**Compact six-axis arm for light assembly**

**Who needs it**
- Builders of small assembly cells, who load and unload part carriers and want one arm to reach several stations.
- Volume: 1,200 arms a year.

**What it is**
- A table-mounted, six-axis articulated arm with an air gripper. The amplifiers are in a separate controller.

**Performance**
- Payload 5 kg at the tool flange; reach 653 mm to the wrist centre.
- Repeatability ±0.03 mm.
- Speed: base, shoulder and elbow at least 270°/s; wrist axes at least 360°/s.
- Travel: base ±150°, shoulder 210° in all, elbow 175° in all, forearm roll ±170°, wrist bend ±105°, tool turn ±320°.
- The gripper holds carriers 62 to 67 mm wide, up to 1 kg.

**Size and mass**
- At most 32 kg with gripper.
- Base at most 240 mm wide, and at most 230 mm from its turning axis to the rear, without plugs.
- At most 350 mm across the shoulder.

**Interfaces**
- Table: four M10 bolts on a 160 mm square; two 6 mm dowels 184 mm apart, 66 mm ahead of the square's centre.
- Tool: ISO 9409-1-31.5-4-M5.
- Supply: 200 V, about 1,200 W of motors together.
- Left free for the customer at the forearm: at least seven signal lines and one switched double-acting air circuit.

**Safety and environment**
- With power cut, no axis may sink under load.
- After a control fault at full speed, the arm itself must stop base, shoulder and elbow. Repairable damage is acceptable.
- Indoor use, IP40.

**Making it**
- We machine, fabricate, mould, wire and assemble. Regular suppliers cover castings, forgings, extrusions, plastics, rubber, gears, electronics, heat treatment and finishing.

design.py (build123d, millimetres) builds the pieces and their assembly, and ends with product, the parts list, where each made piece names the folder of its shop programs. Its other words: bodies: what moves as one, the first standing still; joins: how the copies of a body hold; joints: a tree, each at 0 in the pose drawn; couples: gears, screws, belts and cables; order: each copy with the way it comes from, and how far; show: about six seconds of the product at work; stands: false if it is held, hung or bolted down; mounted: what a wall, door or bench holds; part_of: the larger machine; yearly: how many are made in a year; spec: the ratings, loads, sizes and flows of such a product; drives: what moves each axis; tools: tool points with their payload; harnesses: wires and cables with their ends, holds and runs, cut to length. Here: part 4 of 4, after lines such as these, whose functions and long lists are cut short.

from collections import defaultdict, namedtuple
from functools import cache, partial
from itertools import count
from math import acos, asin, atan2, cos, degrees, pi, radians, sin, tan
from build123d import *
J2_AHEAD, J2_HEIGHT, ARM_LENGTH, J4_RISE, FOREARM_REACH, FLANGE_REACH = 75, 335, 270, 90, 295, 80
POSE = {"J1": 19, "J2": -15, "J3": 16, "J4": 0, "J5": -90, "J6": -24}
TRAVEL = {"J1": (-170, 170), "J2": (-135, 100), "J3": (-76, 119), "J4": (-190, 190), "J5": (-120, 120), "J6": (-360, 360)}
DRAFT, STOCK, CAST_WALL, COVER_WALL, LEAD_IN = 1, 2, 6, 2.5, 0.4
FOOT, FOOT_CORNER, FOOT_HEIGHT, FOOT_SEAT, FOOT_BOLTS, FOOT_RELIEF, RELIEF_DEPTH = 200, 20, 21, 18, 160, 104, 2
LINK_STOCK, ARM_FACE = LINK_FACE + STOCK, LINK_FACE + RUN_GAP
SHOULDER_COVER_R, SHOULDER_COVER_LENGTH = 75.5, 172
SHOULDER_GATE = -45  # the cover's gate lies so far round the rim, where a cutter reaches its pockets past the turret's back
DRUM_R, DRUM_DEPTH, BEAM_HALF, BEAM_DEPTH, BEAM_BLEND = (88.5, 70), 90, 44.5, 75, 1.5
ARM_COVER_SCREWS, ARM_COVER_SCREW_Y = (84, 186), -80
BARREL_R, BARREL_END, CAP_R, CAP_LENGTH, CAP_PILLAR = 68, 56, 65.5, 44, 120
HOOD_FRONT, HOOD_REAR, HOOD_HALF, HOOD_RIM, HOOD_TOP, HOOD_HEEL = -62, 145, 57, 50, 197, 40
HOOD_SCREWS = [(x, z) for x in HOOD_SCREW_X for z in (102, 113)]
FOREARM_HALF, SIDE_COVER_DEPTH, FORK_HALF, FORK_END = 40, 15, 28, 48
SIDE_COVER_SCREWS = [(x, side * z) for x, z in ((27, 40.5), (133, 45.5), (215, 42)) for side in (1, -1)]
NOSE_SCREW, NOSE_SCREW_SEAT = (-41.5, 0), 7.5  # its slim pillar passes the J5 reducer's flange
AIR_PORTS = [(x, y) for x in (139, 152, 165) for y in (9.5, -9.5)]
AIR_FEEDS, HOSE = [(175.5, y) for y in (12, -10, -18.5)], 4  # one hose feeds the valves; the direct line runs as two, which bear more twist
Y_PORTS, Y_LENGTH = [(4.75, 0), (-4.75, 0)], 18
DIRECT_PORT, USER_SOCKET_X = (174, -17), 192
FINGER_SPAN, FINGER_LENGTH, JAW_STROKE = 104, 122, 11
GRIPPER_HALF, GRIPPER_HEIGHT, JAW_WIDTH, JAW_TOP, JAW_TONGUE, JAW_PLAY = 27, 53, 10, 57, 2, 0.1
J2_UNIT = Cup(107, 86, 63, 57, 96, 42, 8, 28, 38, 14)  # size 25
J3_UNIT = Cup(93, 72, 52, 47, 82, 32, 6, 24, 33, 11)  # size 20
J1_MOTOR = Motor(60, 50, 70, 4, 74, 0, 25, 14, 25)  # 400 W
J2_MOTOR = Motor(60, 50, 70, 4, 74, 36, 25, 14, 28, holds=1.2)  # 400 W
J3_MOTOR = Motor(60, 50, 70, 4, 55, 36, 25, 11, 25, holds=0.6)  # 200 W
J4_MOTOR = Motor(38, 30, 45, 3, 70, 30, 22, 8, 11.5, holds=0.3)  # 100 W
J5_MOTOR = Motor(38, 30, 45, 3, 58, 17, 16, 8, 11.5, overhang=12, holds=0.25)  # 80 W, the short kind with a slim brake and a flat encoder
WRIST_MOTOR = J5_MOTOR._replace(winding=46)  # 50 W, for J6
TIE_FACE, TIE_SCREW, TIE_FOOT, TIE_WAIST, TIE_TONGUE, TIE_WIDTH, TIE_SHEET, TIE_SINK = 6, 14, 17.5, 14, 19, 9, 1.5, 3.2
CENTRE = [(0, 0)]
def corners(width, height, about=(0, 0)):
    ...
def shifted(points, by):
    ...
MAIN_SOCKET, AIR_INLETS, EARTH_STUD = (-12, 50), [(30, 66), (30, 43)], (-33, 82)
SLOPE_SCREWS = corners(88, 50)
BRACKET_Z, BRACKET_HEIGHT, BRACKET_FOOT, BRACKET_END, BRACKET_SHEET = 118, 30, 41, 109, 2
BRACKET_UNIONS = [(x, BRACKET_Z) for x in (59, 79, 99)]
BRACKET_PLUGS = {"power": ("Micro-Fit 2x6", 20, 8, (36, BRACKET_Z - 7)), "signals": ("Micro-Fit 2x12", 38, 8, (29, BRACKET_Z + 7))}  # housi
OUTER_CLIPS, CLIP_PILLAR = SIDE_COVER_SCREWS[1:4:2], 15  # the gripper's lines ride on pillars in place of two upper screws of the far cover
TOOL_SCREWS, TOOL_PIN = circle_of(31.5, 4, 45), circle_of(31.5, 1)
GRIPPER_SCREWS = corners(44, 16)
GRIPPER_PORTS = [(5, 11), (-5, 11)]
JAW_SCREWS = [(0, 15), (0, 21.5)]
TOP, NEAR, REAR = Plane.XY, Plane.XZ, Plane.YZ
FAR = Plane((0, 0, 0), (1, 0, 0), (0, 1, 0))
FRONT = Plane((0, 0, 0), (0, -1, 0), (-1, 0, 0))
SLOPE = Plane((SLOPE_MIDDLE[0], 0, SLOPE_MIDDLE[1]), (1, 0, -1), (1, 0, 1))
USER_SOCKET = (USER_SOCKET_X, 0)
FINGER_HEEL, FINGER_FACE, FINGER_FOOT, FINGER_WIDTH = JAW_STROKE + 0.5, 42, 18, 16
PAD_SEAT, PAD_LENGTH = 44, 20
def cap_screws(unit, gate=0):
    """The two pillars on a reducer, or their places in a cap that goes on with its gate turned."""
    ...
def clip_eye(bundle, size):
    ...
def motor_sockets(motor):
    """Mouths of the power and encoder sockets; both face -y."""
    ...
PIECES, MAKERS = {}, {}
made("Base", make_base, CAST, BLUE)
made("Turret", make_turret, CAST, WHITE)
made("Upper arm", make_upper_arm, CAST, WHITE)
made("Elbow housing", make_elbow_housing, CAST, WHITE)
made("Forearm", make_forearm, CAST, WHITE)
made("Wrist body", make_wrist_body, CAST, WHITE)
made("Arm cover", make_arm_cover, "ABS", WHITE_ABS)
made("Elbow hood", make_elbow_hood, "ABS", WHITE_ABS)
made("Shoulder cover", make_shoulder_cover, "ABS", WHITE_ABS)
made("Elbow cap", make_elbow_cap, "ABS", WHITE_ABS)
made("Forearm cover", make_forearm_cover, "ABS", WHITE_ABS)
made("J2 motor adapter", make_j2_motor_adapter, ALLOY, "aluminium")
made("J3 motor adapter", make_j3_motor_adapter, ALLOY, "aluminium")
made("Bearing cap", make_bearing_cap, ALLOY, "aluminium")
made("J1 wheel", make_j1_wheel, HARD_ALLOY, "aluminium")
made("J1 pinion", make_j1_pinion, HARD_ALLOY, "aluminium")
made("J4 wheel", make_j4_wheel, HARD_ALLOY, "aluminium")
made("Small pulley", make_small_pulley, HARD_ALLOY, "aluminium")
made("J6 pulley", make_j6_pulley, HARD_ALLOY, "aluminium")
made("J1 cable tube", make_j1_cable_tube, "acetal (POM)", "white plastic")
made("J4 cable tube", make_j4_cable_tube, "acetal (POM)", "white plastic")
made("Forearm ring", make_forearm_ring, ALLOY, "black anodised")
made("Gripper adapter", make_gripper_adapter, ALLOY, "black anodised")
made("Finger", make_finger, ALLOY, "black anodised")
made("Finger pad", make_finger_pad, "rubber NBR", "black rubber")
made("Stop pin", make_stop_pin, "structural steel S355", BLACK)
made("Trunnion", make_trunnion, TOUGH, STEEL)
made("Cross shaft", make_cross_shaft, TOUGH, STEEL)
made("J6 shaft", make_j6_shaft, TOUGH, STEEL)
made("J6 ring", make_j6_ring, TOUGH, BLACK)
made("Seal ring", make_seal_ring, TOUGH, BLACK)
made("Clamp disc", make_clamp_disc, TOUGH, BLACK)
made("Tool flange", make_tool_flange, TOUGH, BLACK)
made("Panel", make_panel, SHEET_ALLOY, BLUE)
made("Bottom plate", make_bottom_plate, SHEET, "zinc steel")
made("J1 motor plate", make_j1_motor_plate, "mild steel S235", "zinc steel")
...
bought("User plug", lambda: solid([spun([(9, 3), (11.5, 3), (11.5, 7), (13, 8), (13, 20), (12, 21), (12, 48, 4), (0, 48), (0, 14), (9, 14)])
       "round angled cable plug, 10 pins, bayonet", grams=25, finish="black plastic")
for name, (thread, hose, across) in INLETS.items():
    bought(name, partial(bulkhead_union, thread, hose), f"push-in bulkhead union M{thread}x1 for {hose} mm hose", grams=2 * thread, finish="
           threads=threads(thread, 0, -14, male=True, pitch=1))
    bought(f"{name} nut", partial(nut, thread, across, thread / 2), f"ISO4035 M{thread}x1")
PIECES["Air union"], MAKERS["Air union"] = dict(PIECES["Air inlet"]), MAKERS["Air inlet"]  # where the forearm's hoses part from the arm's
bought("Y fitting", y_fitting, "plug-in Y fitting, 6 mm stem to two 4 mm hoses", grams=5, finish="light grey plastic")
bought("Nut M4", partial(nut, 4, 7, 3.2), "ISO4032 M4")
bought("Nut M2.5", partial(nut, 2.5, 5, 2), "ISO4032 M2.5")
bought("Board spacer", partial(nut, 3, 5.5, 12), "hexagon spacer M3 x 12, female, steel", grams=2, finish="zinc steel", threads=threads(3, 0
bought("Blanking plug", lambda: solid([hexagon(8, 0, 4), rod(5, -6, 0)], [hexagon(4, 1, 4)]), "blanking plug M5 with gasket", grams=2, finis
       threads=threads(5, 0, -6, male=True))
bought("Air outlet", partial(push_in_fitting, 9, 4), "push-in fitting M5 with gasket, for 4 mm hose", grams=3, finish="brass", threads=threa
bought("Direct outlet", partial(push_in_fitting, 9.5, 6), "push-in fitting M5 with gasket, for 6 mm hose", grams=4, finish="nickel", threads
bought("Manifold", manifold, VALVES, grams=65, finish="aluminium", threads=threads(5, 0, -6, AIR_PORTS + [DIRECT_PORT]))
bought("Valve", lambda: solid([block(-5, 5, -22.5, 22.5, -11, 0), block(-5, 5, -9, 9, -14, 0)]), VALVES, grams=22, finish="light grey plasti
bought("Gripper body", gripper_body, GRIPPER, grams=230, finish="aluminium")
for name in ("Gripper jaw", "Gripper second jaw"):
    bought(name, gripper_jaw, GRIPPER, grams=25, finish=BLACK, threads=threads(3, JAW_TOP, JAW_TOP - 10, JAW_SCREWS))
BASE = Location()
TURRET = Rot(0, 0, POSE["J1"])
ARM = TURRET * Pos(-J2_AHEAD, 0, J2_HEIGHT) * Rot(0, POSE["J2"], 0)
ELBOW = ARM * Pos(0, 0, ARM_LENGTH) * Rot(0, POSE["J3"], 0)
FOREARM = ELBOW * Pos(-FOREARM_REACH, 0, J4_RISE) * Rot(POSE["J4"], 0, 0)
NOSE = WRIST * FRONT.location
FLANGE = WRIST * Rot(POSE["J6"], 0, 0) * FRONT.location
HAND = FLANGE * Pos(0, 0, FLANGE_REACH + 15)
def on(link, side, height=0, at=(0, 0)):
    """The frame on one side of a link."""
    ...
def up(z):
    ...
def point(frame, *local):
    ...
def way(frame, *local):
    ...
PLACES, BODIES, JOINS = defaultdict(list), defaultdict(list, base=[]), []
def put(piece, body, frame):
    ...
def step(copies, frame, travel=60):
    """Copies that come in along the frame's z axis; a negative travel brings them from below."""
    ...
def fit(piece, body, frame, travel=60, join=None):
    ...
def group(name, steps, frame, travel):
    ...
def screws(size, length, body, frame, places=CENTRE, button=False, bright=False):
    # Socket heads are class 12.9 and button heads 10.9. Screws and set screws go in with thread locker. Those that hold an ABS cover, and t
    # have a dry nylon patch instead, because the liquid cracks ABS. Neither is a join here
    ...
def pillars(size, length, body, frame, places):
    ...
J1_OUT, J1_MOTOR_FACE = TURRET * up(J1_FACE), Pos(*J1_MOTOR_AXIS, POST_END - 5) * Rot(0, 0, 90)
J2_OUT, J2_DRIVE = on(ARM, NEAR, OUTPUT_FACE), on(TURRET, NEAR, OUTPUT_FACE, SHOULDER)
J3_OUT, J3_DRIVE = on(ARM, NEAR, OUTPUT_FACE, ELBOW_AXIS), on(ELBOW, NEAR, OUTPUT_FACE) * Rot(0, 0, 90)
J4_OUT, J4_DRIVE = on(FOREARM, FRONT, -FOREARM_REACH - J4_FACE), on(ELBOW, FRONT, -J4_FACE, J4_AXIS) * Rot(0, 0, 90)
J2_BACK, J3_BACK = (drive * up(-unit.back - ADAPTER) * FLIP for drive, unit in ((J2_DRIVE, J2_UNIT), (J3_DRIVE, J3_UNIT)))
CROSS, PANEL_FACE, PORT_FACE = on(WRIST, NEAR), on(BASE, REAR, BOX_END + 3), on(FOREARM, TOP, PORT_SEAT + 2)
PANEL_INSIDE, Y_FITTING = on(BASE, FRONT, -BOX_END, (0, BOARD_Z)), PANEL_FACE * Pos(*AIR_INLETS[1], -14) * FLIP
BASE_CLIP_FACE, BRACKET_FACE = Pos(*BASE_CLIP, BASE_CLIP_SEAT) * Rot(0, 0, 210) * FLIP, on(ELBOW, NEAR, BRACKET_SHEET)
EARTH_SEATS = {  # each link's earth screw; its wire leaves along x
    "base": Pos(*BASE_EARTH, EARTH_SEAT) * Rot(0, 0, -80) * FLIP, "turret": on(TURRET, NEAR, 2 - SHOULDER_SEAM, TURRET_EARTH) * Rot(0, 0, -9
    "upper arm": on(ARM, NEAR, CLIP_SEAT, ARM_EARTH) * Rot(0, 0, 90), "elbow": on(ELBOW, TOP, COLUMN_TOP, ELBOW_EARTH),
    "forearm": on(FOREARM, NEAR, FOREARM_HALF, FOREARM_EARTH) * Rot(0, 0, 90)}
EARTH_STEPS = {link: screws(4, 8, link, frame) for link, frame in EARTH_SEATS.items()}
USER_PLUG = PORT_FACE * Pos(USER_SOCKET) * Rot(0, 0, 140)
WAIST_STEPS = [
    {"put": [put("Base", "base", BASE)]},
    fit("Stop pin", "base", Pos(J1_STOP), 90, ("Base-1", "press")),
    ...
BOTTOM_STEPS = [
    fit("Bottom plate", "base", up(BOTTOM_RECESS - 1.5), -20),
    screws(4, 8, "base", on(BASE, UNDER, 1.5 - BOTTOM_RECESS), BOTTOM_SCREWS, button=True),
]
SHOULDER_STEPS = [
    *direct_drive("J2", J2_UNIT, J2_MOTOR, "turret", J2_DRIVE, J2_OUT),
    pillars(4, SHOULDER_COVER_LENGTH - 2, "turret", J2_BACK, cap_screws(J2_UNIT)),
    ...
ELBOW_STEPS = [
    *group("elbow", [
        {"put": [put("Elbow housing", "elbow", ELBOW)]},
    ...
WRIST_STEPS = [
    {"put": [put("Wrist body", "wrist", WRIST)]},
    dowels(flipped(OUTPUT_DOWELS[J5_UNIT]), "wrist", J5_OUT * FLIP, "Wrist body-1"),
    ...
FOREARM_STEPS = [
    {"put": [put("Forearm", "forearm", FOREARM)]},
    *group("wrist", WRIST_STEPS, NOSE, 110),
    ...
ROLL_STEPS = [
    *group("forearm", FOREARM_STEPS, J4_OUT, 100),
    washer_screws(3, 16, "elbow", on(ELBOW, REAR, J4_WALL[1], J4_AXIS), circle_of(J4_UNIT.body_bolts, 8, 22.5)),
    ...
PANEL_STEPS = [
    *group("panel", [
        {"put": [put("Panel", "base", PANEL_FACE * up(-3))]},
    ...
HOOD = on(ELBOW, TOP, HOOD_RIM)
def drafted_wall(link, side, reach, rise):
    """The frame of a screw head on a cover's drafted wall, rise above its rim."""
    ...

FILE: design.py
COVER_STEPS = [
    fit("Turret cover", "turret", on(TURRET, SLOPE, -1), 20),
    screws(3, 6, "turret", on(TURRET, SLOPE, 0.5), SLOPE_SCREWS, button=True),
    fit("Shoulder cover", "turret", J2_BACK * up(3) * Rot(0, 0, SHOULDER_GATE), 200),
    screws(4, 8, "turret", J2_BACK * up(0.5 + SHOULDER_COVER_LENGTH), cap_screws(J2_UNIT), button=True),
    fit("Arm cover", "upper arm", on(ARM, NEAR, ARM_FACE), 100),
    *[screws(3, 10, "upper arm", drafted_wall(ARM, side, BEAM_HALF, -ARM_COVER_SCREW_Y - ARM_FACE),
             [(hand * ARM_COVER_SCREW_Y, z) for z in ARM_COVER_SCREWS], button=True) for side, hand in ((REAR, 1), (FRONT, -1))],
    *group("hood", [{"put": [put("Elbow hood", "elbow", HOOD)]}, fit("Hood foam", "elbow", HOOD, -100, ("Elbow hood-1", "glue"))], HOOD, 160),
    *[screws(3, 12, "elbow", drafted_wall(ELBOW, side, HOOD_HALF, z - HOOD_RIM), [(x, hand * z)], button=True)
      for side, hand in ((NEAR, 1), (FAR, -1)) for x, z in HOOD_SCREWS],
    fit("Elbow cap", "elbow", J3_BACK * up(CAP_PILLAR + 5 - CAP_LENGTH), 60),
    screws(4, 8, "elbow", J3_BACK * up(CAP_PILLAR + COVER_WALL), cap_screws(J3_UNIT), button=True),
    *[action for side, places in ((NEAR, SIDE_COVER_SCREWS), (FAR, [at for at in SIDE_COVER_SCREWS if at not in OUTER_CLIPS])) for action in (
        fit("Forearm cover", "forearm", on(FOREARM, side, FOREARM_HALF), 20),
        screws(3, 8, "forearm", on(FOREARM, side, FOREARM_HALF + COVER_WALL), places, button=True),
        screws(3, 12, "forearm", on(FOREARM, side, FOREARM_HALF + NOSE_SCREW_SEAT), [NOSE_SCREW], button=True))],
    pillars(3, CLIP_PILLAR, "forearm", on(FOREARM, FAR, FOREARM_HALF + COVER_WALL), OUTER_CLIPS),
]
OUTER_CLIP_SEATS = [on(FOREARM, FAR, FOREARM_HALF + COVER_WALL + CLIP_PILLAR, at) * Rot(0, 0, 180) for at in OUTER_CLIPS]
JAWS = {"jaw": HAND, "second jaw": HAND * Rot(0, 0, 180)}


def finger_on(body, frame):
    finger = put("Finger", body, on(frame, REAR))
    pad = fit("Finger pad", body, on(frame, NEAR, -PAD_SEAT, (0, FINGER_LENGTH - PAD_LENGTH / 2)), 10, (finger, "glue"))
    return [*group(f"finger of the {body}", [{"put": [finger]}, pad], frame, 20), screws(3, 25, body, frame * up(FINGER_FOOT), JAW_SCREWS)]


TOOL_STEPS = [
    fit("Gripper adapter", "flange", FLANGE * up(FLANGE_REACH), 20),
    screws(5, 16, "flange", FLANGE * up(FLANGE_REACH + 9.5), TOOL_SCREWS),
    step([put("Gripper body", "flange", HAND), *[put(f"Gripper {body}", body, frame) for body, frame in JAWS.items()]], HAND, 20),
    screws(4, 12, "flange", HAND * up(5), GRIPPER_SCREWS),
    *[action for body, frame in JAWS.items() for action in finger_on(body, frame * up(JAW_TOP - JAW_TONGUE))],
    *[action for seat in OUTER_CLIP_SEATS for action in (fit("Hose clip", "forearm", seat, 20), screws(3, 8, "forearm", seat * up(2), button=True))],
    fit("User plug", "forearm", USER_PLUG, 30, ("User socket-1", "press")),  # locked by its bayonet ring
    fit("Main plug", "base", PANEL_FACE * Pos(MAIN_SOCKET), 30, ("Main socket-1", "press")),  # locked by its bayonet ring
    *[{"put": [put(piece, "base", Pos(x, y, z))], "path": [[0, 0, 45], [0, 3 * y, 0]]}
      for x, y in corners(FOOT_BOLTS, FOOT_BOLTS) for piece, z in (("Washer", FOOT_SEAT), ("Anchor bolt", FOOT_SEAT + 2))],
]


# ---------------------------------------------------------------- joints and drives
def hinge(name, parent, child, frame, axis=(0, 0, 1)):
    travel = {"range": [end - POSE[name] for end in TRAVEL[name]]} if name in TRAVEL else {}
    return {"name": name, "type": "hinge", "on": parent, "moves": child, "at": point(frame, 0, 0, 0), "axis": way(frame, *axis), **travel}


JOINTS = [
    hinge("J1", "base", "turret", J1_OUT),
    hinge("J2", "turret", "upper arm", J2_OUT, (0, 0, -1)),
    hinge("J3", "upper arm", "elbow", J3_OUT, (0, 0, -1)),
    hinge("J4", "elbow", "forearm", J4_OUT, (0, 0, -1)),
    hinge("J5", "forearm", "wrist", FOREARM, (0, 1, 0)),
    hinge("J6", "wrist", "flange", NOSE * up(62.5), (0, 0, -1)),
    *[hinge(name, link, name, PLACES[piece][copy] * up(z)) for name, link, piece, copy, z in (
        ("J1 input", "base", "J1 wave generator", 0, -30), ("J1 rotor", "base", "J1 motor rotor", 0, 0),
        ("J2 input", "turret", "J2 motor rotor", 0, 0), ("J3 input", "elbow", "J3 motor rotor", 0, 0),
        ("J4 input", "elbow", "J4 wave generator", 0, -30), ("J4 rotor", "elbow", "J4 motor rotor", 0, 0),
        ("J5 input", "forearm", "J5 wave generator", 0, -20), ("J5 rotor", "forearm", "J5 motor rotor", 0, 0),
        ("J6 input", "wrist", "J6 shaft", 0, 33), ("cross shaft", "wrist", "Cross shaft", 0, 31), ("J6 rotor", "forearm", "Wrist motor rotor", 0, 0))],
    *[{"name": name, "type": "slide", "on": "flange", "moves": name, "at": point(frame, 0, 18, GRIPPER_HEIGHT - 6), "axis": way(frame, 0, -1, 0), "range": [0, JAW_STROKE]}
      for name, frame in JAWS.items()],
]
COUPLES = [
    *[{"follows": f"{axis} input", "drive": axis, "ratio": ratio, "between": [f"{axis} wave generator-1", f"{axis} flexspline-1"], "unit": True}
      for axis, ratio in (("J1", -50), ("J2", 100), ("J3", -80), ("J4", 50), ("J5", 80), ("J6", 50))],
    {"follows": "cross shaft", "drive": "J6 input", "ratio": -1, "between": ["Mitre gear-2", "Mitre gear-1"]},
    {"follows": "J1 rotor", "drive": "J1 input", "between": ["J1 pinion-1", "J1 wheel-1"], "belt": "J1 belt-1"},
    {"follows": "J4 rotor", "drive": "J4 input", "between": ["Small pulley-3", "J4 wheel-1"], "belt": "J4 belt-1"},
    {"follows": "J5 rotor", "drive": "J5 input", "between": ["Small pulley-2", "Small pulley-1"], "belt": "J5 belt-1"},
    # The cross shaft also turns with the wrist, so the controller adds J5's angle to this motor's
    {"follows": "J6 rotor", "drive": "cross shaft", "between": ["J6 pulley-2", "J6 pulley-1"], "belt": "J6 belt-1"},
    {"follows": "second jaw", "drive": "jaw", "ratio": 1, "between": ["Gripper second jaw-1", "Gripper jaw-1"], "unit": True},
]
# Torques: motor x ratio x 0.7 to 0.75, or the reducer's limit where that is lower.
DRIVES = [
    {"joint": "J1", "by": ["J1 motor stator-1", "J1 motor rotor-1"], "rated": 51, "peak": 127, "speed": 375},
    {"joint": "J2", "by": ["J2 motor stator-1", "J2 motor rotor-1"], "rated": 87, "peak": 204, "speed": 300, "brake": True},
    {"joint": "J3", "by": ["J3 motor stator-1", "J3 motor rotor-1"], "rated": 38, "peak": 96, "speed": 375, "brake": True},
    {"joint": "J4", "by": ["J4 motor stator-1", "J4 motor rotor-1"], "rated": 17, "peak": 44, "speed": 410, "brake": True},
    {"joint": "J5", "by": ["J5 motor stator-1", "J5 motor rotor-1"], "rated": 14, "peak": 27, "speed": 410, "brake": True},
    {"joint": "J6", "by": ["Wrist motor stator-1", "Wrist motor rotor-1"], "rated": 4.8, "peak": 12, "speed": 660, "brake": True, "with": "J5"},
    {"joint": "jaw", "by": ["Gripper body-1", "Gripper jaw-1"], "rated": 33, "peak": 42, "speed": 50},
]

# ---------------------------------------------------------------- wiring
# The amplifiers and the two-channel stop circuit, which cuts motor power and lets the brakes close, are in the controller.
# Everything reaches the arm through the main socket, whose power and signal pins lie 9.5 apart with the earth pin between them:
#   U, V, W of each motor   200 V from its amplifier; J1 and J2 2.6 A, J3 1.6 A, J4 1.1 A, J5 0.9 A, J6 0.7 A, three times that at peak
#   brakes of J2 to J6      24 V, 0.3 A each, with an output and a return each; those of J5 and J6 pass the elbow's power plugs,
#                           and once they have lifted the controller holds them at 12 V, to keep the forearm cool
#   encoders                5 V, 0.4 A on an AWG22 pair, and a screened, twisted RS-485 pair, through the battery board, which biases the pair and adds 3.6 V for the turn counters.
#                           A sense pair lets the controller hold 5.0 V at that board; warm, wires and contacts lose 0.2 V from there to the last encoder.
#                           Each encoder has six pins in and six out; the controller and J5's encoder end the pair in 120 ohms, and the controller earths the screen
#   valves                  24 V, six outputs and a common;   user socket: ten lines of 1 A; all loose AWG28
#   earth                   an AWG18 trunk with a crimped splice in each link, from which one wire goes to that link's earth screw and one to each motor
# The amplifiers trip on each motor's overload (I2t). The controller fuses each rail; the cells have their fuse on the board. Each contact and ring takes one wire.
# The forearm's harness parts from the arm's at two plug pairs and three unions in the elbow.
# Both are drawn through the joints with their contacts crimped, and the housings are pushed on afterwards.
MOTORS = {  # name, sizes, wire, amps, link
    1: ("J1", J1_MOTOR, "AWG20", 2.6, "base"), 2: ("J2", J2_MOTOR, "AWG20", 2.6, "turret"), 3: ("J3", J3_MOTOR, "AWG22", 1.6, "elbow"),
    4: ("J4", J4_MOTOR, "AWG24", 1.1, "elbow"), 5: ("J5", J5_MOTOR, "AWG26", 0.9, "forearm"), 6: ("Wrist", WRIST_MOTOR, "AWG26", 0.7, "forearm")}
FLEX = "PTFE flex"  # fine-stranded robot wire; it lies loose and greased where it twists
ENCODER_SUPPLY = [("+5V", "red", 0.4), ("GND", "black", 0.4)]
ENCODER_SENSE = [("+5V", "pink", 0.01), ("GND", "brown", 0.01)]
ENCODER_CORES = [("SD+", "blue", 0.05), ("SD-", "violet", 0.05), ("SCREEN", "grey", 0.01), ("VBAT", "orange", 0.01)]
SIGNAL_LINES = {  # to the forearm's port plate
    "valves": [(f"VALVE{k}", "grey", 0.02) for k in range(1, 7)] + [("VALVE 24V", "yellow", 0.1)],
    "user": [(f"USER{k}", "green", 1) for k in range(1, 11)]}
ENCODER_OUT = len(ENCODER_SUPPLY + ENCODER_CORES)
MAIN_POWER = [(4 * k, y) for y in (5, 9) for k in range(-3, 4)] + [(x, 13) for x in (-6, -2, 2, 6)]
MAIN_SIGNALS = [(2.6 * k, y) for y, last in ((-12.3, 2), (-9.7, 4), (-7.1, 5), (-4.5, 5)) for k in range(-last, last + 1)]
MAIN_EARTH = len(MAIN_POWER) + 1
ARM_HARNESS, FOREARM_HARNESS = ({"name": name, "after": BRACKET_STEP["put"][-1], "ends": {}, "wires": [], "cables": []} for name in ("Arm", "Forearm"))


def end(copy, by, frame, at, out, **more):
    return {"on": copy, "by": by, "at": point(frame, *at), "out": way(frame, *out), **more}


def hold(copy, frame, at, along):
    return {**({"by": copy} if copy else {}), "at": point(frame, *at), "along": way(frame, *along)}


def via(frame, *places):
    return [point(frame, *p) for p in places]


def loose(harness, gauge, lines, start, before, to, skipped=0):
    """The wires take pins in turn; before and skipped are the pins ahead of them in the two plugs."""
    harness["wires"] += [[net, f"{start}.{before + k}", f"{to}.{skipped + k}", f"{gauge} {FLEX} {colour}", amps] for k, (net, colour, amps) in enumerate(lines, 1)]


def encoder_link(harness, start, before, to, cores=ENCODER_CORES):
    loose(harness, "AWG22", ENCODER_SUPPLY, start, before, to)
    harness["cables"].append({"kind": "4x0.08 screened twisted pair torsion cable, PTFE", "d": 2.6, "from": start, "to": to,
                              "cores": [[net, str(before + k), str(k), colour, amps] for k, (net, colour, amps) in enumerate(cores, len(ENCODER_SUPPLY) + 1)]})


def to_forearm(net, main_pin, elbow_pin, to, wire, amps):
    ARM_HARNESS["wires"].append([net, f"main.{main_pin}", elbow_pin, wire, amps])
    FOREARM_HARNESS["wires"].append([net, elbow_pin, to, wire, amps])


def earth(harness, *pins, gauge="AWG18"):
    harness["wires"] += [["PE", a, b, f"{gauge} {FLEX} green-yellow"] for a, b in zip(pins, pins[1:])]


SPLICES = {"base": (BASE, (106, -6, 84), (0, 0, 1)), "turret": (TURRET, (3, -6, 252), (0, -0.4, 1)), "upper arm": (ARM, (-16, -126, 152), (-0.3, 0, -1)),
           "elbow": (ELBOW, (92, -46, 105), (0, 0, 1)), "forearm": (FOREARM, (193, -22, 0), (-0.3, -1, 0))}
earth(ARM_HARNESS, f"main.{MAIN_EARTH}", *[f"{link} splice.1" for link in list(SPLICES)[:-1]], "power.8")
earth(ARM_HARNESS, "base splice.1", "panel earth.1")
earth(FOREARM_HARNESS, "power.8", "forearm splice.1")
for link, place in SPLICES.items():
    harness, seat = FOREARM_HARNESS if link == "forearm" else ARM_HARNESS, EARTH_SEATS[link]
    harness["ends"][f"{link} splice"] = {"by": "splice", "body": link, **hold(None, *place)}
    harness["ends"][f"{link} earth"] = end(*EARTH_STEPS[link]["put"], "ring M4", seat, (0, 0, 0), (1, 0, 0), row=way(seat, 0, 0, 1))
    earth(harness, f"{link} splice.1", f"{link} earth.1")

encoder_link(ARM_HARNESS, "main", MAIN_EARTH, "bus", ENCODER_CORES[:-1])
loose(ARM_HARNESS, "AWG26", ENCODER_SENSE, "main", MAIN_EARTH + ENCODER_OUT - 1, "bus", ENCODER_OUT - 1)
encoder_link(ARM_HARNESS, "e0", 0, "e1")
for start, to in (("e1", "e2"), ("e2", "e3"), ("e3", "e4"), ("e4", "signals")):
    encoder_link(ARM_HARNESS, start, ENCODER_OUT, to)
encoder_link(FOREARM_HARNESS, "signals", 0, "e6")
encoder_link(FOREARM_HARNESS, "e6", ENCODER_OUT, "e5")

power_pins, signal_pins, elbow_power, elbow_brakes = count(1), count(MAIN_EARTH + ENCODER_OUT + len(ENCODER_SENSE)), count(1), count(9)
for n, (name, motor, gauge, amps, link) in MOTORS.items():
    harness = FOREARM_HARNESS if link == "forearm" else ARM_HARNESS
    frame, (power, signal) = PLACES[f"{name} motor stator"][0], motor_sockets(motor)
    plug = {"row": way(frame, 0, 0, 1), "keyed": f"label J{n}, and length", "fitted_in_place": link in ("turret", "elbow")}
    harness["ends"][f"m{n}"] = end(f"{name} motor stator-1", "Micro-Fit 2x3", frame, power, (0, -1, 0), **plug)
    harness["ends"][f"e{n}"] = end(f"{name} encoder-1", "JST PHD 12", frame, signal, (0, -1, 0), **plug)
    for pin, (phase, colour) in enumerate((("U", "red"), ("V", "white"), ("W", "black")), 1):
        lead = (f"m{n}.{pin}", f"{gauge} {FLEX} 600 V {colour}", amps)
        if link == "forearm":
            to_forearm(f"{phase}{n}", next(power_pins), f"power.{next(elbow_power)}", *lead)
        else:
            harness["wires"].append([f"{phase}{n}", f"main.{next(power_pins)}", *lead])
    earth(harness, f"{link} splice.1", f"m{n}.4", gauge="AWG20")
    for pin, net, colour in ((5, f"BRAKE{n}", "yellow"), (6, f"BRAKE{n} 0V", "blue")) if motor.brake else ():
        lead = (f"m{n}.{pin}", f"AWG26 {FLEX} {colour}", 0.3)
        if link == "forearm":
            to_forearm(net, next(signal_pins), f"power.{next(elbow_brakes)}", *lead)
        else:
            harness["wires"].append([net, f"main.{next(signal_pins)}", *lead])
at_main, at_elbow = next(signal_pins) - 1, ENCODER_OUT
for name, lines in SIGNAL_LINES.items():
    loose(ARM_HARNESS, "AWG28", lines, "main", at_main, "signals", at_elbow)
    loose(FOREARM_HARNESS, "AWG28", lines, "signals", at_elbow, name)
    at_main, at_elbow = at_main + len(lines), at_elbow + len(lines)

for harness, hand, mate, hose_end, hose_to in ((ARM_HARNESS, 1, "Forearm", 16, "air"), (FOREARM_HARNESS, -1, "Arm", -14, "feed")):
    for name, (housing, _, _, at) in BRACKET_PLUGS.items():
        harness["ends"][name] = end("Plug bracket-1", housing, BRACKET_FACE, (*at, -BRACKET_SHEET / 2), (0, 0, hand), row=way(ELBOW, 1, 0, 0),
                                    mates=f"{mate}.{name}", fitted_in_place=True)
    for k, at in enumerate(BRACKET_UNIONS, 1):
        harness["ends"][f"union{k}"] = end(f"Air union-{k}", "fitting", BRACKET_FACE, (*at, hose_end), (0, 0, hand))
        harness["cables"].append({"kind": "PU hose 4x2.5", "d": HOSE, "from": f"{hose_to}{k}", "to": f"union{k}"})

TIES = {f"j{axis}": {"tie": f"Tie bracket-{axis}", **hold(None, frame, (0, 0, TIE_WAIST), (0, 0, 1))} for axis, frame in enumerate(PLACES["Tie bracket"], 1)}
CLIPS = {name: hold(f"{clip}-{k + 1}", PLACES[clip][k], clip_eye(CLIP_BORES[clip], 4), (1, 0, 0))
         for clip, names in (("Harness clip", ("base", "low", "high", "tray")), ("Roll clip", ("roll",))) for k, name in enumerate(names)}
ARM_HARNESS["ends"] |= {
    "main": end("Main socket-1", "solder", PANEL_FACE, (*MAIN_SOCKET, -14), (0, 0, -1),
                pins={str(k): point(PANEL_FACE, *at, -14) for k, at in enumerate(shifted(MAIN_POWER + CENTRE + MAIN_SIGNALS, MAIN_SOCKET), 1)}),
    "panel earth": end(*PANEL_EARTH_STEP["put"], "ring M4", PANEL_FACE, (*EARTH_STUD, -3), (1, 0, 0), row=[-1, 0, 0]),
    "bus": {"board": "Battery board-1", "ref": "J1"},
    "e0": {"board": "Battery board-1", "ref": "J2"},
    "air1": end("Air inlet-1", "fitting", PANEL_FACE, (*AIR_INLETS[0], -14), (0, 0, -1)),
    **{f"air{k}": end("Y fitting-1", "fitting", Y_FITTING, (*at, Y_LENGTH), (0, 0, 1)) for k, at in enumerate(Y_PORTS, 2)},
}
ARM_HARNESS["holds"] = {
    **{name: place for name, place in (TIES | CLIPS).items() if name not in ("roll", "j4")},
    "y1": hold(None, BASE, (0, 48, 32), (-1, 0, 0)),
    "y2": hold(None, TURRET, (-34, 20, 298), (0, 1, 0)),
    "y3": hold(None, ELBOW, (0, -9, 41), (1, 0, 0)),
}
ARM_HARNESS["runs"] = [
    # The panel's leads are long enough to draw it out by 70 and change the cells.
    ["main", 190, [150, -20, 62], [135, -20, 100], [108, -12, 88], [92, -14, 58], "base"],
    ["panel earth", 200, [172, -8, 84], [150, 20, 70], [115, 18, 56], "base"],
    ["bus", 200, [135, 30, 118], [112, 30, 95], [98, 10, 62], [84, -14, 54], "base"],
    ["e0", 200, [135, -12, 125], [112, -5, 105], [104, -8, 62], "base"],
    ["air1", 200, [150, 34, 84], [128, 34, 108], [108, 18, 84], [92, -10, 56], "base"],
    ["air2", 185, [132, 36, 52], [124, 32, 84], [104, 14, 82], [92, -10, 56], "base"],
    ["air3", 185, [132, 26, 52], [126, 24, 86], [106, 8, 86], [92, -10, 56], "base"],
    ["base", 76, "base splice", 110, [92, -6, 106], [66, -4, 114], [55, 4, 138], "base earth"],
    ["base", 165, [88, -12, 48], [80, 16, 42], [40, 48, 34], "y1", 60, "m1"],
    ["y1", 55, "e1"],
    {"via": ["base", 530, [38, -43, 51], [0, -54, 38], [-48, -36, 17], [-62, 20, 13], [-36, 62, 13], [6, 68, 16], [28, 42, 40], [16, 10, 84],
             [0, 0, 130], [0, 0, 180], "j1"], "cover": "braid"},  # one slack turn on the bottom plate, then up along J1
    {"via": ["j1", 131, *via(TURRET, (-3, -4, 242), (-20, -19, 258), (-44, -37, 267), (-54, -58, 271)), "j2"], "cover": "braid"},
    ["j1", 29, "turret splice"],
    ["y2", 90, *via(TURRET, (-24, 30, 303), (-17, 0, 312)), "turret earth"],
    ["j1", 150, *via(TURRET, (0, -8, 250), (-10, -34, 280), (-22, -32, 301), (-26, -10, 302)), "y2", 38, "m2"],
    ["y2", 100, *via(TURRET, (-40, 80, 305)), "e2"],
    {"via": ["j2", 205, *via(ARM, (3, -98, -65), (2, -124, -46), (0, -134, -10), (0, -128, 45)), "low"], "cover": "braid"},  # swings in the shoulder drum
    {"via": ["low", 96, "high"], "cover": "braid"},
    ["high", 56, "upper arm splice", 28, "upper arm earth"],
    {"via": ["high", 200, *via(ARM, (4, -127, 235), (6, -134, 280), (-14, -128, 308), (-38, -102, 308)), "j3"], "cover": "braid"},  # swings in the elbow drum
    {"via": ["j3", 109, *via(ELBOW, (-48, -38, 23), (-32, -18, 37)), "y3"], "cover": "braid"},
    {"via": ["y3", 81, *via(ELBOW, (26, -7, 50)), "tray"], "cover": "braid"},
    ["y3", 65, *via(ELBOW, (26, 1, 37), (28, 15, 35)), "m3"],
    ["y3", 145, *via(ELBOW, (30, -4, 36), (38, 30, 33), (32, 68, 34)), "e3"],
    ["tray", 135, *via(ELBOW, (84, -38, 88), (55, -36, 112), (20, -28, 128)), "m4"],
    ["tray", 120, *via(ELBOW, (100, -34, 84), (116, -28, 116)), "e4"],
    ["tray", 66, *via(ELBOW, (88, -38, 76)), "elbow splice", 130, *via(ELBOW, (70, -44, 155)), "elbow earth"],
    ["tray", 120, *via(ELBOW, (84, -40, 84), (62, -42, 100), (42, -28, 108)), "power"],
    ["tray", 140, *via(ELBOW, (88, -40, 86), (70, -44, 112), (38, -32, 124)), "signals"],
    ["tray", 110, *via(ELBOW, (86, -40, 84), (74, -44, 110)), "union1"],
    ["tray", 100, *via(ELBOW, (88, -40, 80), (88, -43, 106)), "union2"],
    ["tray", 100, *via(ELBOW, (92, -40, 80), (102, -42, 106)), "union3"],
]
FOREARM_HARNESS["ends"] |= {
    "user": end("User socket-1", "JST PHD 10", PORT_FACE, (*USER_SOCKET, -12), (0, 0, -1), row=way(FOREARM, 0, 1, 0)),
    "valves": end("Manifold-1", "JST PHD 8", PORT_FACE, (175.5, 0, -14), (0, 0, -1), row=way(FOREARM, 0, 1, 0)),
    **{f"feed{k + 1}": end("Manifold-1", "fitting", PORT_FACE, (*at, -18), (0, 0, -1)) for k, at in enumerate(AIR_FEEDS)},
}
FOREARM_HARNESS["holds"] = {"roll": CLIPS["roll"], "j4": TIES["j4"], "y5": hold(None, FOREARM, (181, -10, -20), (-0.2, -0.2, -1))}
FOREARM_HARNESS["runs"] = [
    ["roll", 145, *via(ELBOW, (90, 36, 82), (76, 36, 100), (44, 26, 108)), "power"],
    ["roll", 170, *via(ELBOW, (94, 36, 86), (80, 38, 114), (42, 32, 125)), "signals"],
    ["roll", 125, *via(ELBOW, (92, 38, 86), (76, 38, 111)), "union1"],
    ["roll", 110, *via(ELBOW, (94, 38, 84), (90, 38, 110)), "union2"],
    ["roll", 95, *via(ELBOW, (96, 38, 82), (103, 37, 108)), "union3"],
    # Along J4 to the guide, then one open coil beside the J4 motor: 380 degrees a metre at the ends of the range, where the hoses bear 500.
    {"via": ["j4", 500, *via(ELBOW, (-50, 0, J4_RISE), (0, 0, J4_RISE), (40, 0, J4_RISE), (78, 0, J4_RISE), (112, 8, 102), (125, 24, 133), (110, 36, 165),
                             (75, 38, 179), (37, 37, 165), (19, 34, 129), (23, 33, 94), (46, 33, 74)), "roll"], "cover": "braid"},
    ["j4", 48, *via(FOREARM, (191, 0, 14)), "user"],
    ["j4", 56, *via(FOREARM, (183, 0, 10)), "valves"],
    ["j4", 54, *via(FOREARM, (183, 5, 9)), "feed1"],
    ["j4", 54, *via(FOREARM, (183, -4, 9)), "feed2"],
    ["j4", 58, *via(FOREARM, (182, -9, 8)), "feed3"],
    ["j4", 28, "forearm splice", 42, "forearm earth"],
    ["j4", 35, "y5", 44, *via(FOREARM, (174, -7, -31)), "m6"],
    ["y5", 76, *via(FOREARM, (172, 3, -42)), "e6"],
    ["y5", 105, *via(FOREARM, (165, -7, -39), (130, -8, -30)), "m5"],
    ["y5", 115, *via(FOREARM, (165, -12, -40), (125, -25, -26)), "e5"],
]
WRIST_LOOPS = {  # long enough to wind round the wrist at both ends of J6's travel
    "side1": (480, [(-24, 78, 56), (-62, 128, 24), (-68, 160, -48), (-64, 118, -108), (-64, 48, -108)]),
    "side2": (480, [(-26, 78, 42), (-68, 126, 6), (-72, 160, -64), (-62, 122, -122), (-62, 52, -112)]),
    "switch": (480, [(-30, 74, 48), (-86, 116, 20), (-110, 146, -38), (-86, 116, -94), (-62, 45, -102)])}
TOOL_HARNESS = {
    "name": "Gripper lines",
    "ends": {
        "plug": end("User socket-1", "M17 10", USER_PLUG, (18, 0, 32), (1, 0, 0), drawn="User plug-1"),
        "switch": end("Gripper body-1", "lead", HAND, (0, GRIPPER_HALF, 4.5), (0, 1, 0)),
        **{f"port{k}": end(f"Air outlet-{k}", "fitting", PORT_FACE, (*at, 6), (0, 0, 1)) for k, at in enumerate(AIR_PORTS[-2:], 1)},
        **{f"side{k}": end("Gripper body-1", "fitting", HAND, (x, GRIPPER_HALF + 6, z), (0, 1, 0)) for k, (x, z) in enumerate(GRIPPER_PORTS, 1)},
    },
    "holds": {name: hold(f"Hose clip-{k + 1}", PLACES["Hose clip"][k], clip_eye(8.5, 3), (1, 0, 0)) for k, name in enumerate(("front", "rear"))},
    "runs": [
        ["plug", 105, *via(FOREARM, (152, 20, 77), (158, 46, 64), (148, 62, 56)), "rear"],
        ["port1", 115, *via(FOREARM, (166, 22, 84), (167, 50, 78), (152, 64, 57)), "rear"],
        ["port2", 155, *via(FOREARM, (165, 2, 96), (169, 44, 94), (156, 64, 60)), "rear"],
        ["rear", 107, "front"],
        *[["front", length, *via(FOREARM, *loop), name] for name, (length, loop) in WRIST_LOOPS.items()],
    ],
    "cables": [{"kind": "black PU hose 4x2.5", "d": 4, "from": f"port{k}", "to": f"side{k}"} for k in (1, 2)]
    + [{"kind": "2x0.14 robot cable", "d": 3, "from": "plug", "to": "switch", "cores": [["USER1", "1", "1", "brown", 0.02], ["USER2", "2", "2", "blue", 0.02]]}],
}
HARNESSES = [ARM_HARNESS, FOREARM_HARNESS, TOOL_HARNESS]


def copies(piece):
    shape = MAKERS[piece]()
    return [place * shape for place in PLACES[piece]]


if __name__ == "__main__":
    assembly = Compound(children=[
        *copies("Base"),  # Base
        *copies("Turret"),  # Turret
        *copies("Upper arm"),  # Upper arm
        *copies("Elbow housing"),  # Elbow housing
        *copies("Forearm"),  # Forearm
        *copies("Wrist body"),  # Wrist body
        *copies("Arm cover"),  # Arm cover
        *copies("Elbow hood"),  # Elbow hood
        *copies("Shoulder cover"),  # Shoulder cover
        *copies("Elbow cap"),  # Elbow cap
        *copies("Forearm cover"),  # Forearm cover
        *copies("J2 motor adapter"),  # J2 motor adapter
        *copies("J3 motor adapter"),  # J3 motor adapter
        *copies("Bearing cap"),  # Bearing cap
        *copies("J1 wheel"),  # J1 wheel
        *copies("J1 pinion"),  # J1 pinion
        *copies("J4 wheel"),  # J4 wheel
        *copies("Small pulley"),  # Small pulley
        *copies("J6 pulley"),  # J6 pulley
        *copies("J1 cable tube"),  # J1 cable tube
        *copies("J4 cable tube"),  # J4 cable tube
        *copies("Forearm ring"),  # Forearm ring
        *copies("Gripper adapter"),  # Gripper adapter
        *copies("Finger"),  # Finger
        *copies("Finger pad"),  # Finger pad
        *copies("Stop pin"),  # Stop pin
        *copies("Trunnion"),  # Trunnion
        *copies("Cross shaft"),  # Cross shaft
        *copies("J6 shaft"),  # J6 shaft
        *copies("J6 ring"),  # J6 ring
        *copies("Seal ring"),  # Seal ring
        *copies("Clamp disc"),  # Clamp disc
        *copies("Tool flange"),  # Tool flange
        *copies("Panel"),  # Panel
        *copies("Bottom plate"),  # Bottom plate
        *copies("J1 motor plate"),  # J1 motor plate
        *copies("Motor plate"),  # Motor plate
        *copies("Keeper ring"),  # Keeper ring
        *copies("Plug bracket"),  # Plug bracket
        *copies("Tie bracket"),  # Tie bracket
        *copies("Turret cover"),  # Turret cover
        *copies("Tray"),  # Tray
        *copies("Port plate"),  # Port plate
        *copies("Wrist plate"),  # Wrist plate
        *copies("Battery board"),  # Battery board
        *copies("J1 motor stator"),  # J1 motor stator
        *copies("J1 motor rotor"),  # J1 motor rotor
        *copies("J1 encoder"),  # J1 encoder
        *copies("J2 motor stator"),  # J2 motor stator
        *copies("J2 motor rotor"),  # J2 motor rotor
        *copies("J2 encoder"),  # J2 encoder
        *copies("J2 brake"),  # J2 brake
        *copies("J3 motor stator"),  # J3 motor stator
        *copies("J3 motor rotor"),  # J3 motor rotor
        *copies("J3 encoder"),  # J3 encoder
        *copies("J3 brake"),  # J3 brake
        *copies("J4 motor stator"),  # J4 motor stator
        *copies("J4 motor rotor"),  # J4 motor rotor
        *copies("J4 encoder"),  # J4 encoder
        *copies("J4 brake"),  # J4 brake
        *copies("J5 motor stator"),  # J5 motor stator
        *copies("J5 motor rotor"),  # J5 motor rotor
        *copies("J5 encoder"),  # J5 encoder
        *copies("J5 brake"),  # J5 brake
        *copies("Wrist motor stator"),  # Wrist motor stator
        *copies("Wrist motor rotor"),  # Wrist motor rotor
        *copies("Wrist encoder"),  # Wrist encoder
        *copies("Wrist brake"),  # Wrist brake
        *copies("J1 circular spline"),  # J1 circular spline
        *copies("J1 output hub"),  # J1 output hub
        *copies("J1 seal"),  # J1 seal
        *copies("J1 flexspline"),  # J1 flexspline
        *copies("J1 wave generator"),  # J1 wave generator
        *copies("J2 circular spline"),  # J2 circular spline
        *copies("J2 bearing ring"),  # J2 bearing ring
        *copies("J2 seal"),  # J2 seal
        *copies("J2 output hub"),  # J2 output hub
        *copies("J2 flexspline"),  # J2 flexspline
        *copies("J2 wave generator"),  # J2 wave generator
        *copies("J3 circular spline"),  # J3 circular spline
        *copies("J3 bearing ring"),  # J3 bearing ring
        *copies("J3 seal"),  # J3 seal
        *copies("J3 output hub"),  # J3 output hub
        *copies("J3 flexspline"),  # J3 flexspline
        *copies("J3 wave generator"),  # J3 wave generator
        *copies("J4 circular spline"),  # J4 circular spline
        *copies("J4 output hub"),  # J4 output hub
        *copies("J4 seal"),  # J4 seal
        *copies("J4 flexspline"),  # J4 flexspline
        *copies("J4 wave generator"),  # J4 wave generator
        *copies("J5 circular spline"),  # J5 circular spline
        *copies("J5 bearing ring"),  # J5 bearing ring
        *copies("J5 seal"),  # J5 seal
        *copies("J5 output hub"),  # J5 output hub
        *copies("J5 flexspline"),  # J5 flexspline
        *copies("J5 wave generator"),  # J5 wave generator
        *copies("J6 circular spline"),  # J6 circular spline
        *copies("J6 flexspline"),  # J6 flexspline
        *copies("J6 wave generator"),  # J6 wave generator
        *copies("J6 bearing inner"),  # J6 bearing inner
        *copies("J6 bearing outer"),  # J6 bearing outer
        *copies("J6 seal"),  # J6 seal
        *copies("Shaft seal"),  # Shaft seal
        *copies("Wave washer"),  # Wave washer
        *copies("Gear shims"),  # Gear shims
        *copies("Bearing shims"),  # Bearing shims
        *copies("Key"),  # Key
        *copies("Link dowel"),  # Link dowel
        *copies("Buffer"),  # Buffer
        *copies("Shoulder buffer"),  # Shoulder buffer
        *copies("Stop sleeve"),  # Stop sleeve
        *copies("Hood foam"),  # Hood foam
        *copies("Shaft bearing inner"),  # Shaft bearing inner
        *copies("Shaft bearing outer"),  # Shaft bearing outer
        *copies("Wrist bearing inner"),  # Wrist bearing inner
        *copies("Wrist bearing outer"),  # Wrist bearing outer
        *copies("J1 belt"),  # J1 belt
        *copies("J4 belt"),  # J4 belt
        *copies("J5 belt"),  # J5 belt
        *copies("J6 belt"),  # J6 belt
        *copies("Mitre gear"),  # Mitre gear
        *copies("Grommet"),  # Grommet
        *copies("Harness clip"),  # Harness clip
        *copies("Roll clip"),  # Roll clip
        *copies("Harness guide"),  # Harness guide
        *copies("Hose clip"),  # Hose clip
        *copies("Washer"),  # Washer
        *copies("Anchor bolt"),  # Anchor bolt
        *copies("Main socket"),  # Main socket
        *copies("Main plug"),  # Main plug
        *copies("User socket"),  # User socket
        *copies("User plug"),  # User plug
        *copies("Air inlet"),  # Air inlet
        *copies("Air inlet nut"),  # Air inlet nut
        *copies("Direct inlet"),  # Direct inlet
        *copies("Direct inlet nut"),  # Direct inlet nut
        *copies("Air union"),  # Air union
        *copies("Y fitting"),  # Y fitting
        *copies("Nut M4"),  # Nut M4
        *copies("Nut M2.5"),  # Nut M2.5
        *copies("Board spacer"),  # Board spacer
        *copies("Blanking plug"),  # Blanking plug
        *copies("Air outlet"),  # Air outlet
        *copies("Direct outlet"),  # Direct outlet
        *copies("Manifold"),  # Manifold
        *copies("Valve"),  # Valve
        *copies("Gripper body"),  # Gripper body
        *copies("Gripper jaw"),  # Gripper jaw
        *copies("Gripper second jaw"),  # Gripper second jaw
        *copies("Screw M4x8"),  # Screw M4x8
        *copies("Screw M4x30"),  # Screw M4x30

        *copies("Washer screw M4x20"),  # Washer screw M4x20
        *copies("Screw M3x8"),  # Screw M3x8
        *copies("Screw M4x12"),  # Screw M4x12
        *copies("Set screw M4x4"),  # Set screw M4x4
        *copies("Screw M5x16"),  # Screw M5x16
        *copies("Screw M4x10"),  # Screw M4x10
        *copies("Button screw M4x8"),  # Button screw M4x8
        *copies("O ring 78x1.5"),  # O ring 78x1.5
        *copies("O ring 50x1"),  # O ring 50x1
        *copies("Screw M5x35"),  # Screw M5x35
        *copies("O ring 12x1.5"),  # O ring 12x1.5
        *copies("Pillar M4x170"),  # Pillar M4x170
        *copies("Washer screw M8x25"),  # Washer screw M8x25
        *copies("O ring 64x1.5"),  # O ring 64x1.5
        *copies("Pillar M4x120"),  # Pillar M4x120
        *copies("Screw M10x14"),  # Screw M10x14
        *copies("Screw M4x5"),  # Screw M4x5
        *copies("Washer screw M6x25"),  # Washer screw M6x25
        *copies("Button screw M3x6"),  # Button screw M3x6
        *copies("Button screw M3x10"),  # Button screw M3x10
        *copies("Screw M2.5x10"),  # Screw M2.5x10
        *copies("Countersunk screw M2.5x8"),  # Countersunk screw M2.5x8
        *copies("Screw M3x10"),  # Screw M3x10
        *copies("Screw M2.5x20"),  # Screw M2.5x20
        *copies("Washer screw M4x12"),  # Washer screw M4x12
        *copies("Set screw M3x4"),  # Set screw M3x4
        *copies("O ring 25x1.5"),  # O ring 25x1.5
        *copies("Button screw M3x8"),  # Button screw M3x8
        *copies("O ring 6x1"),  # O ring 6x1
        *copies("Screw M2.5x8"),  # Screw M2.5x8
        *copies("Screw M3x25"),  # Screw M3x25
        *copies("Washer screw M3x16"),  # Washer screw M3x16
        *copies("Pillar M4x10"),  # Pillar M4x10
        *copies("Pillar M4x25"),  # Pillar M4x25
        *copies("Pillar M3x15"),  # Pillar M3x15
        *copies("Button screw M4x10"),  # Button screw M4x10
        *copies("Button screw M3x12"),  # Button screw M3x12
        *copies("Dowel"),  # Dowel
    ])

product = {
    "name": "Compact six-axis robot arm",
    "yearly": 1200,
    "pieces": PIECES,
    "bodies": BODIES,
    "joins": JOINS,
    "joints": JOINTS,
    "couples": COUPLES,
    "drives": DRIVES,
    "tools": [{"on": "Tool flange-1", "at": point(FLANGE, 0, 0, FLANGE_REACH), "payload_kg": 5}],
    "harnesses": HARNESSES,
    "order": WAIST_STEPS + SHOULDER_STEPS + ELBOW_STEPS + ROLL_STEPS + PANEL_STEPS + BOTTOM_STEPS + COVER_STEPS + TOOL_STEPS,
    "show": [
        {"move": {"J1": -25, "J2": -28, "J3": -6, "J5": 33}, "seconds": 1.2},
        {"move": {"jaw": JAW_STROKE}, "seconds": 0.3},
        {"move": {"J2": 5, "J3": 5, "J5": 20}, "seconds": 0.8},
        {"move": {"J1": 25, "J4": 90, "J5": 45, "J6": 180}, "seconds": 1.2},
        {"move": {"J1": 75, "J2": -22, "J3": -12, "J4": 0, "J5": 33, "J6": 90}, "seconds": 1.4},
        {"move": {"jaw": 0}, "seconds": 0.3},
        {"move": {"J1": 0, "J2": 0, "J3": 0, "J5": 0, "J6": 0}, "seconds": 1.2},
    ],
    "stands": False,
    "mounted": ["Base-1"],
    "part_of": "assembly cell",
    "spec": {
        "grams": 28600,  # 28 kg of arm, and the gripper
        "volts": 200,
        "watts": 1200,  # the six motors together
        "ip": 40,
        "flows": [{"of": "air", "bar": 4.9, "in": point(PANEL_FACE, *AIR_INLETS[1], 14), "out": point(PORT_FACE, *DIRECT_PORT, 4), "bore": 2.5}],
        "mates": [["Tool flange-1", "PCD 31.5"], ["Base-1", "holes 160"]],
    },
}
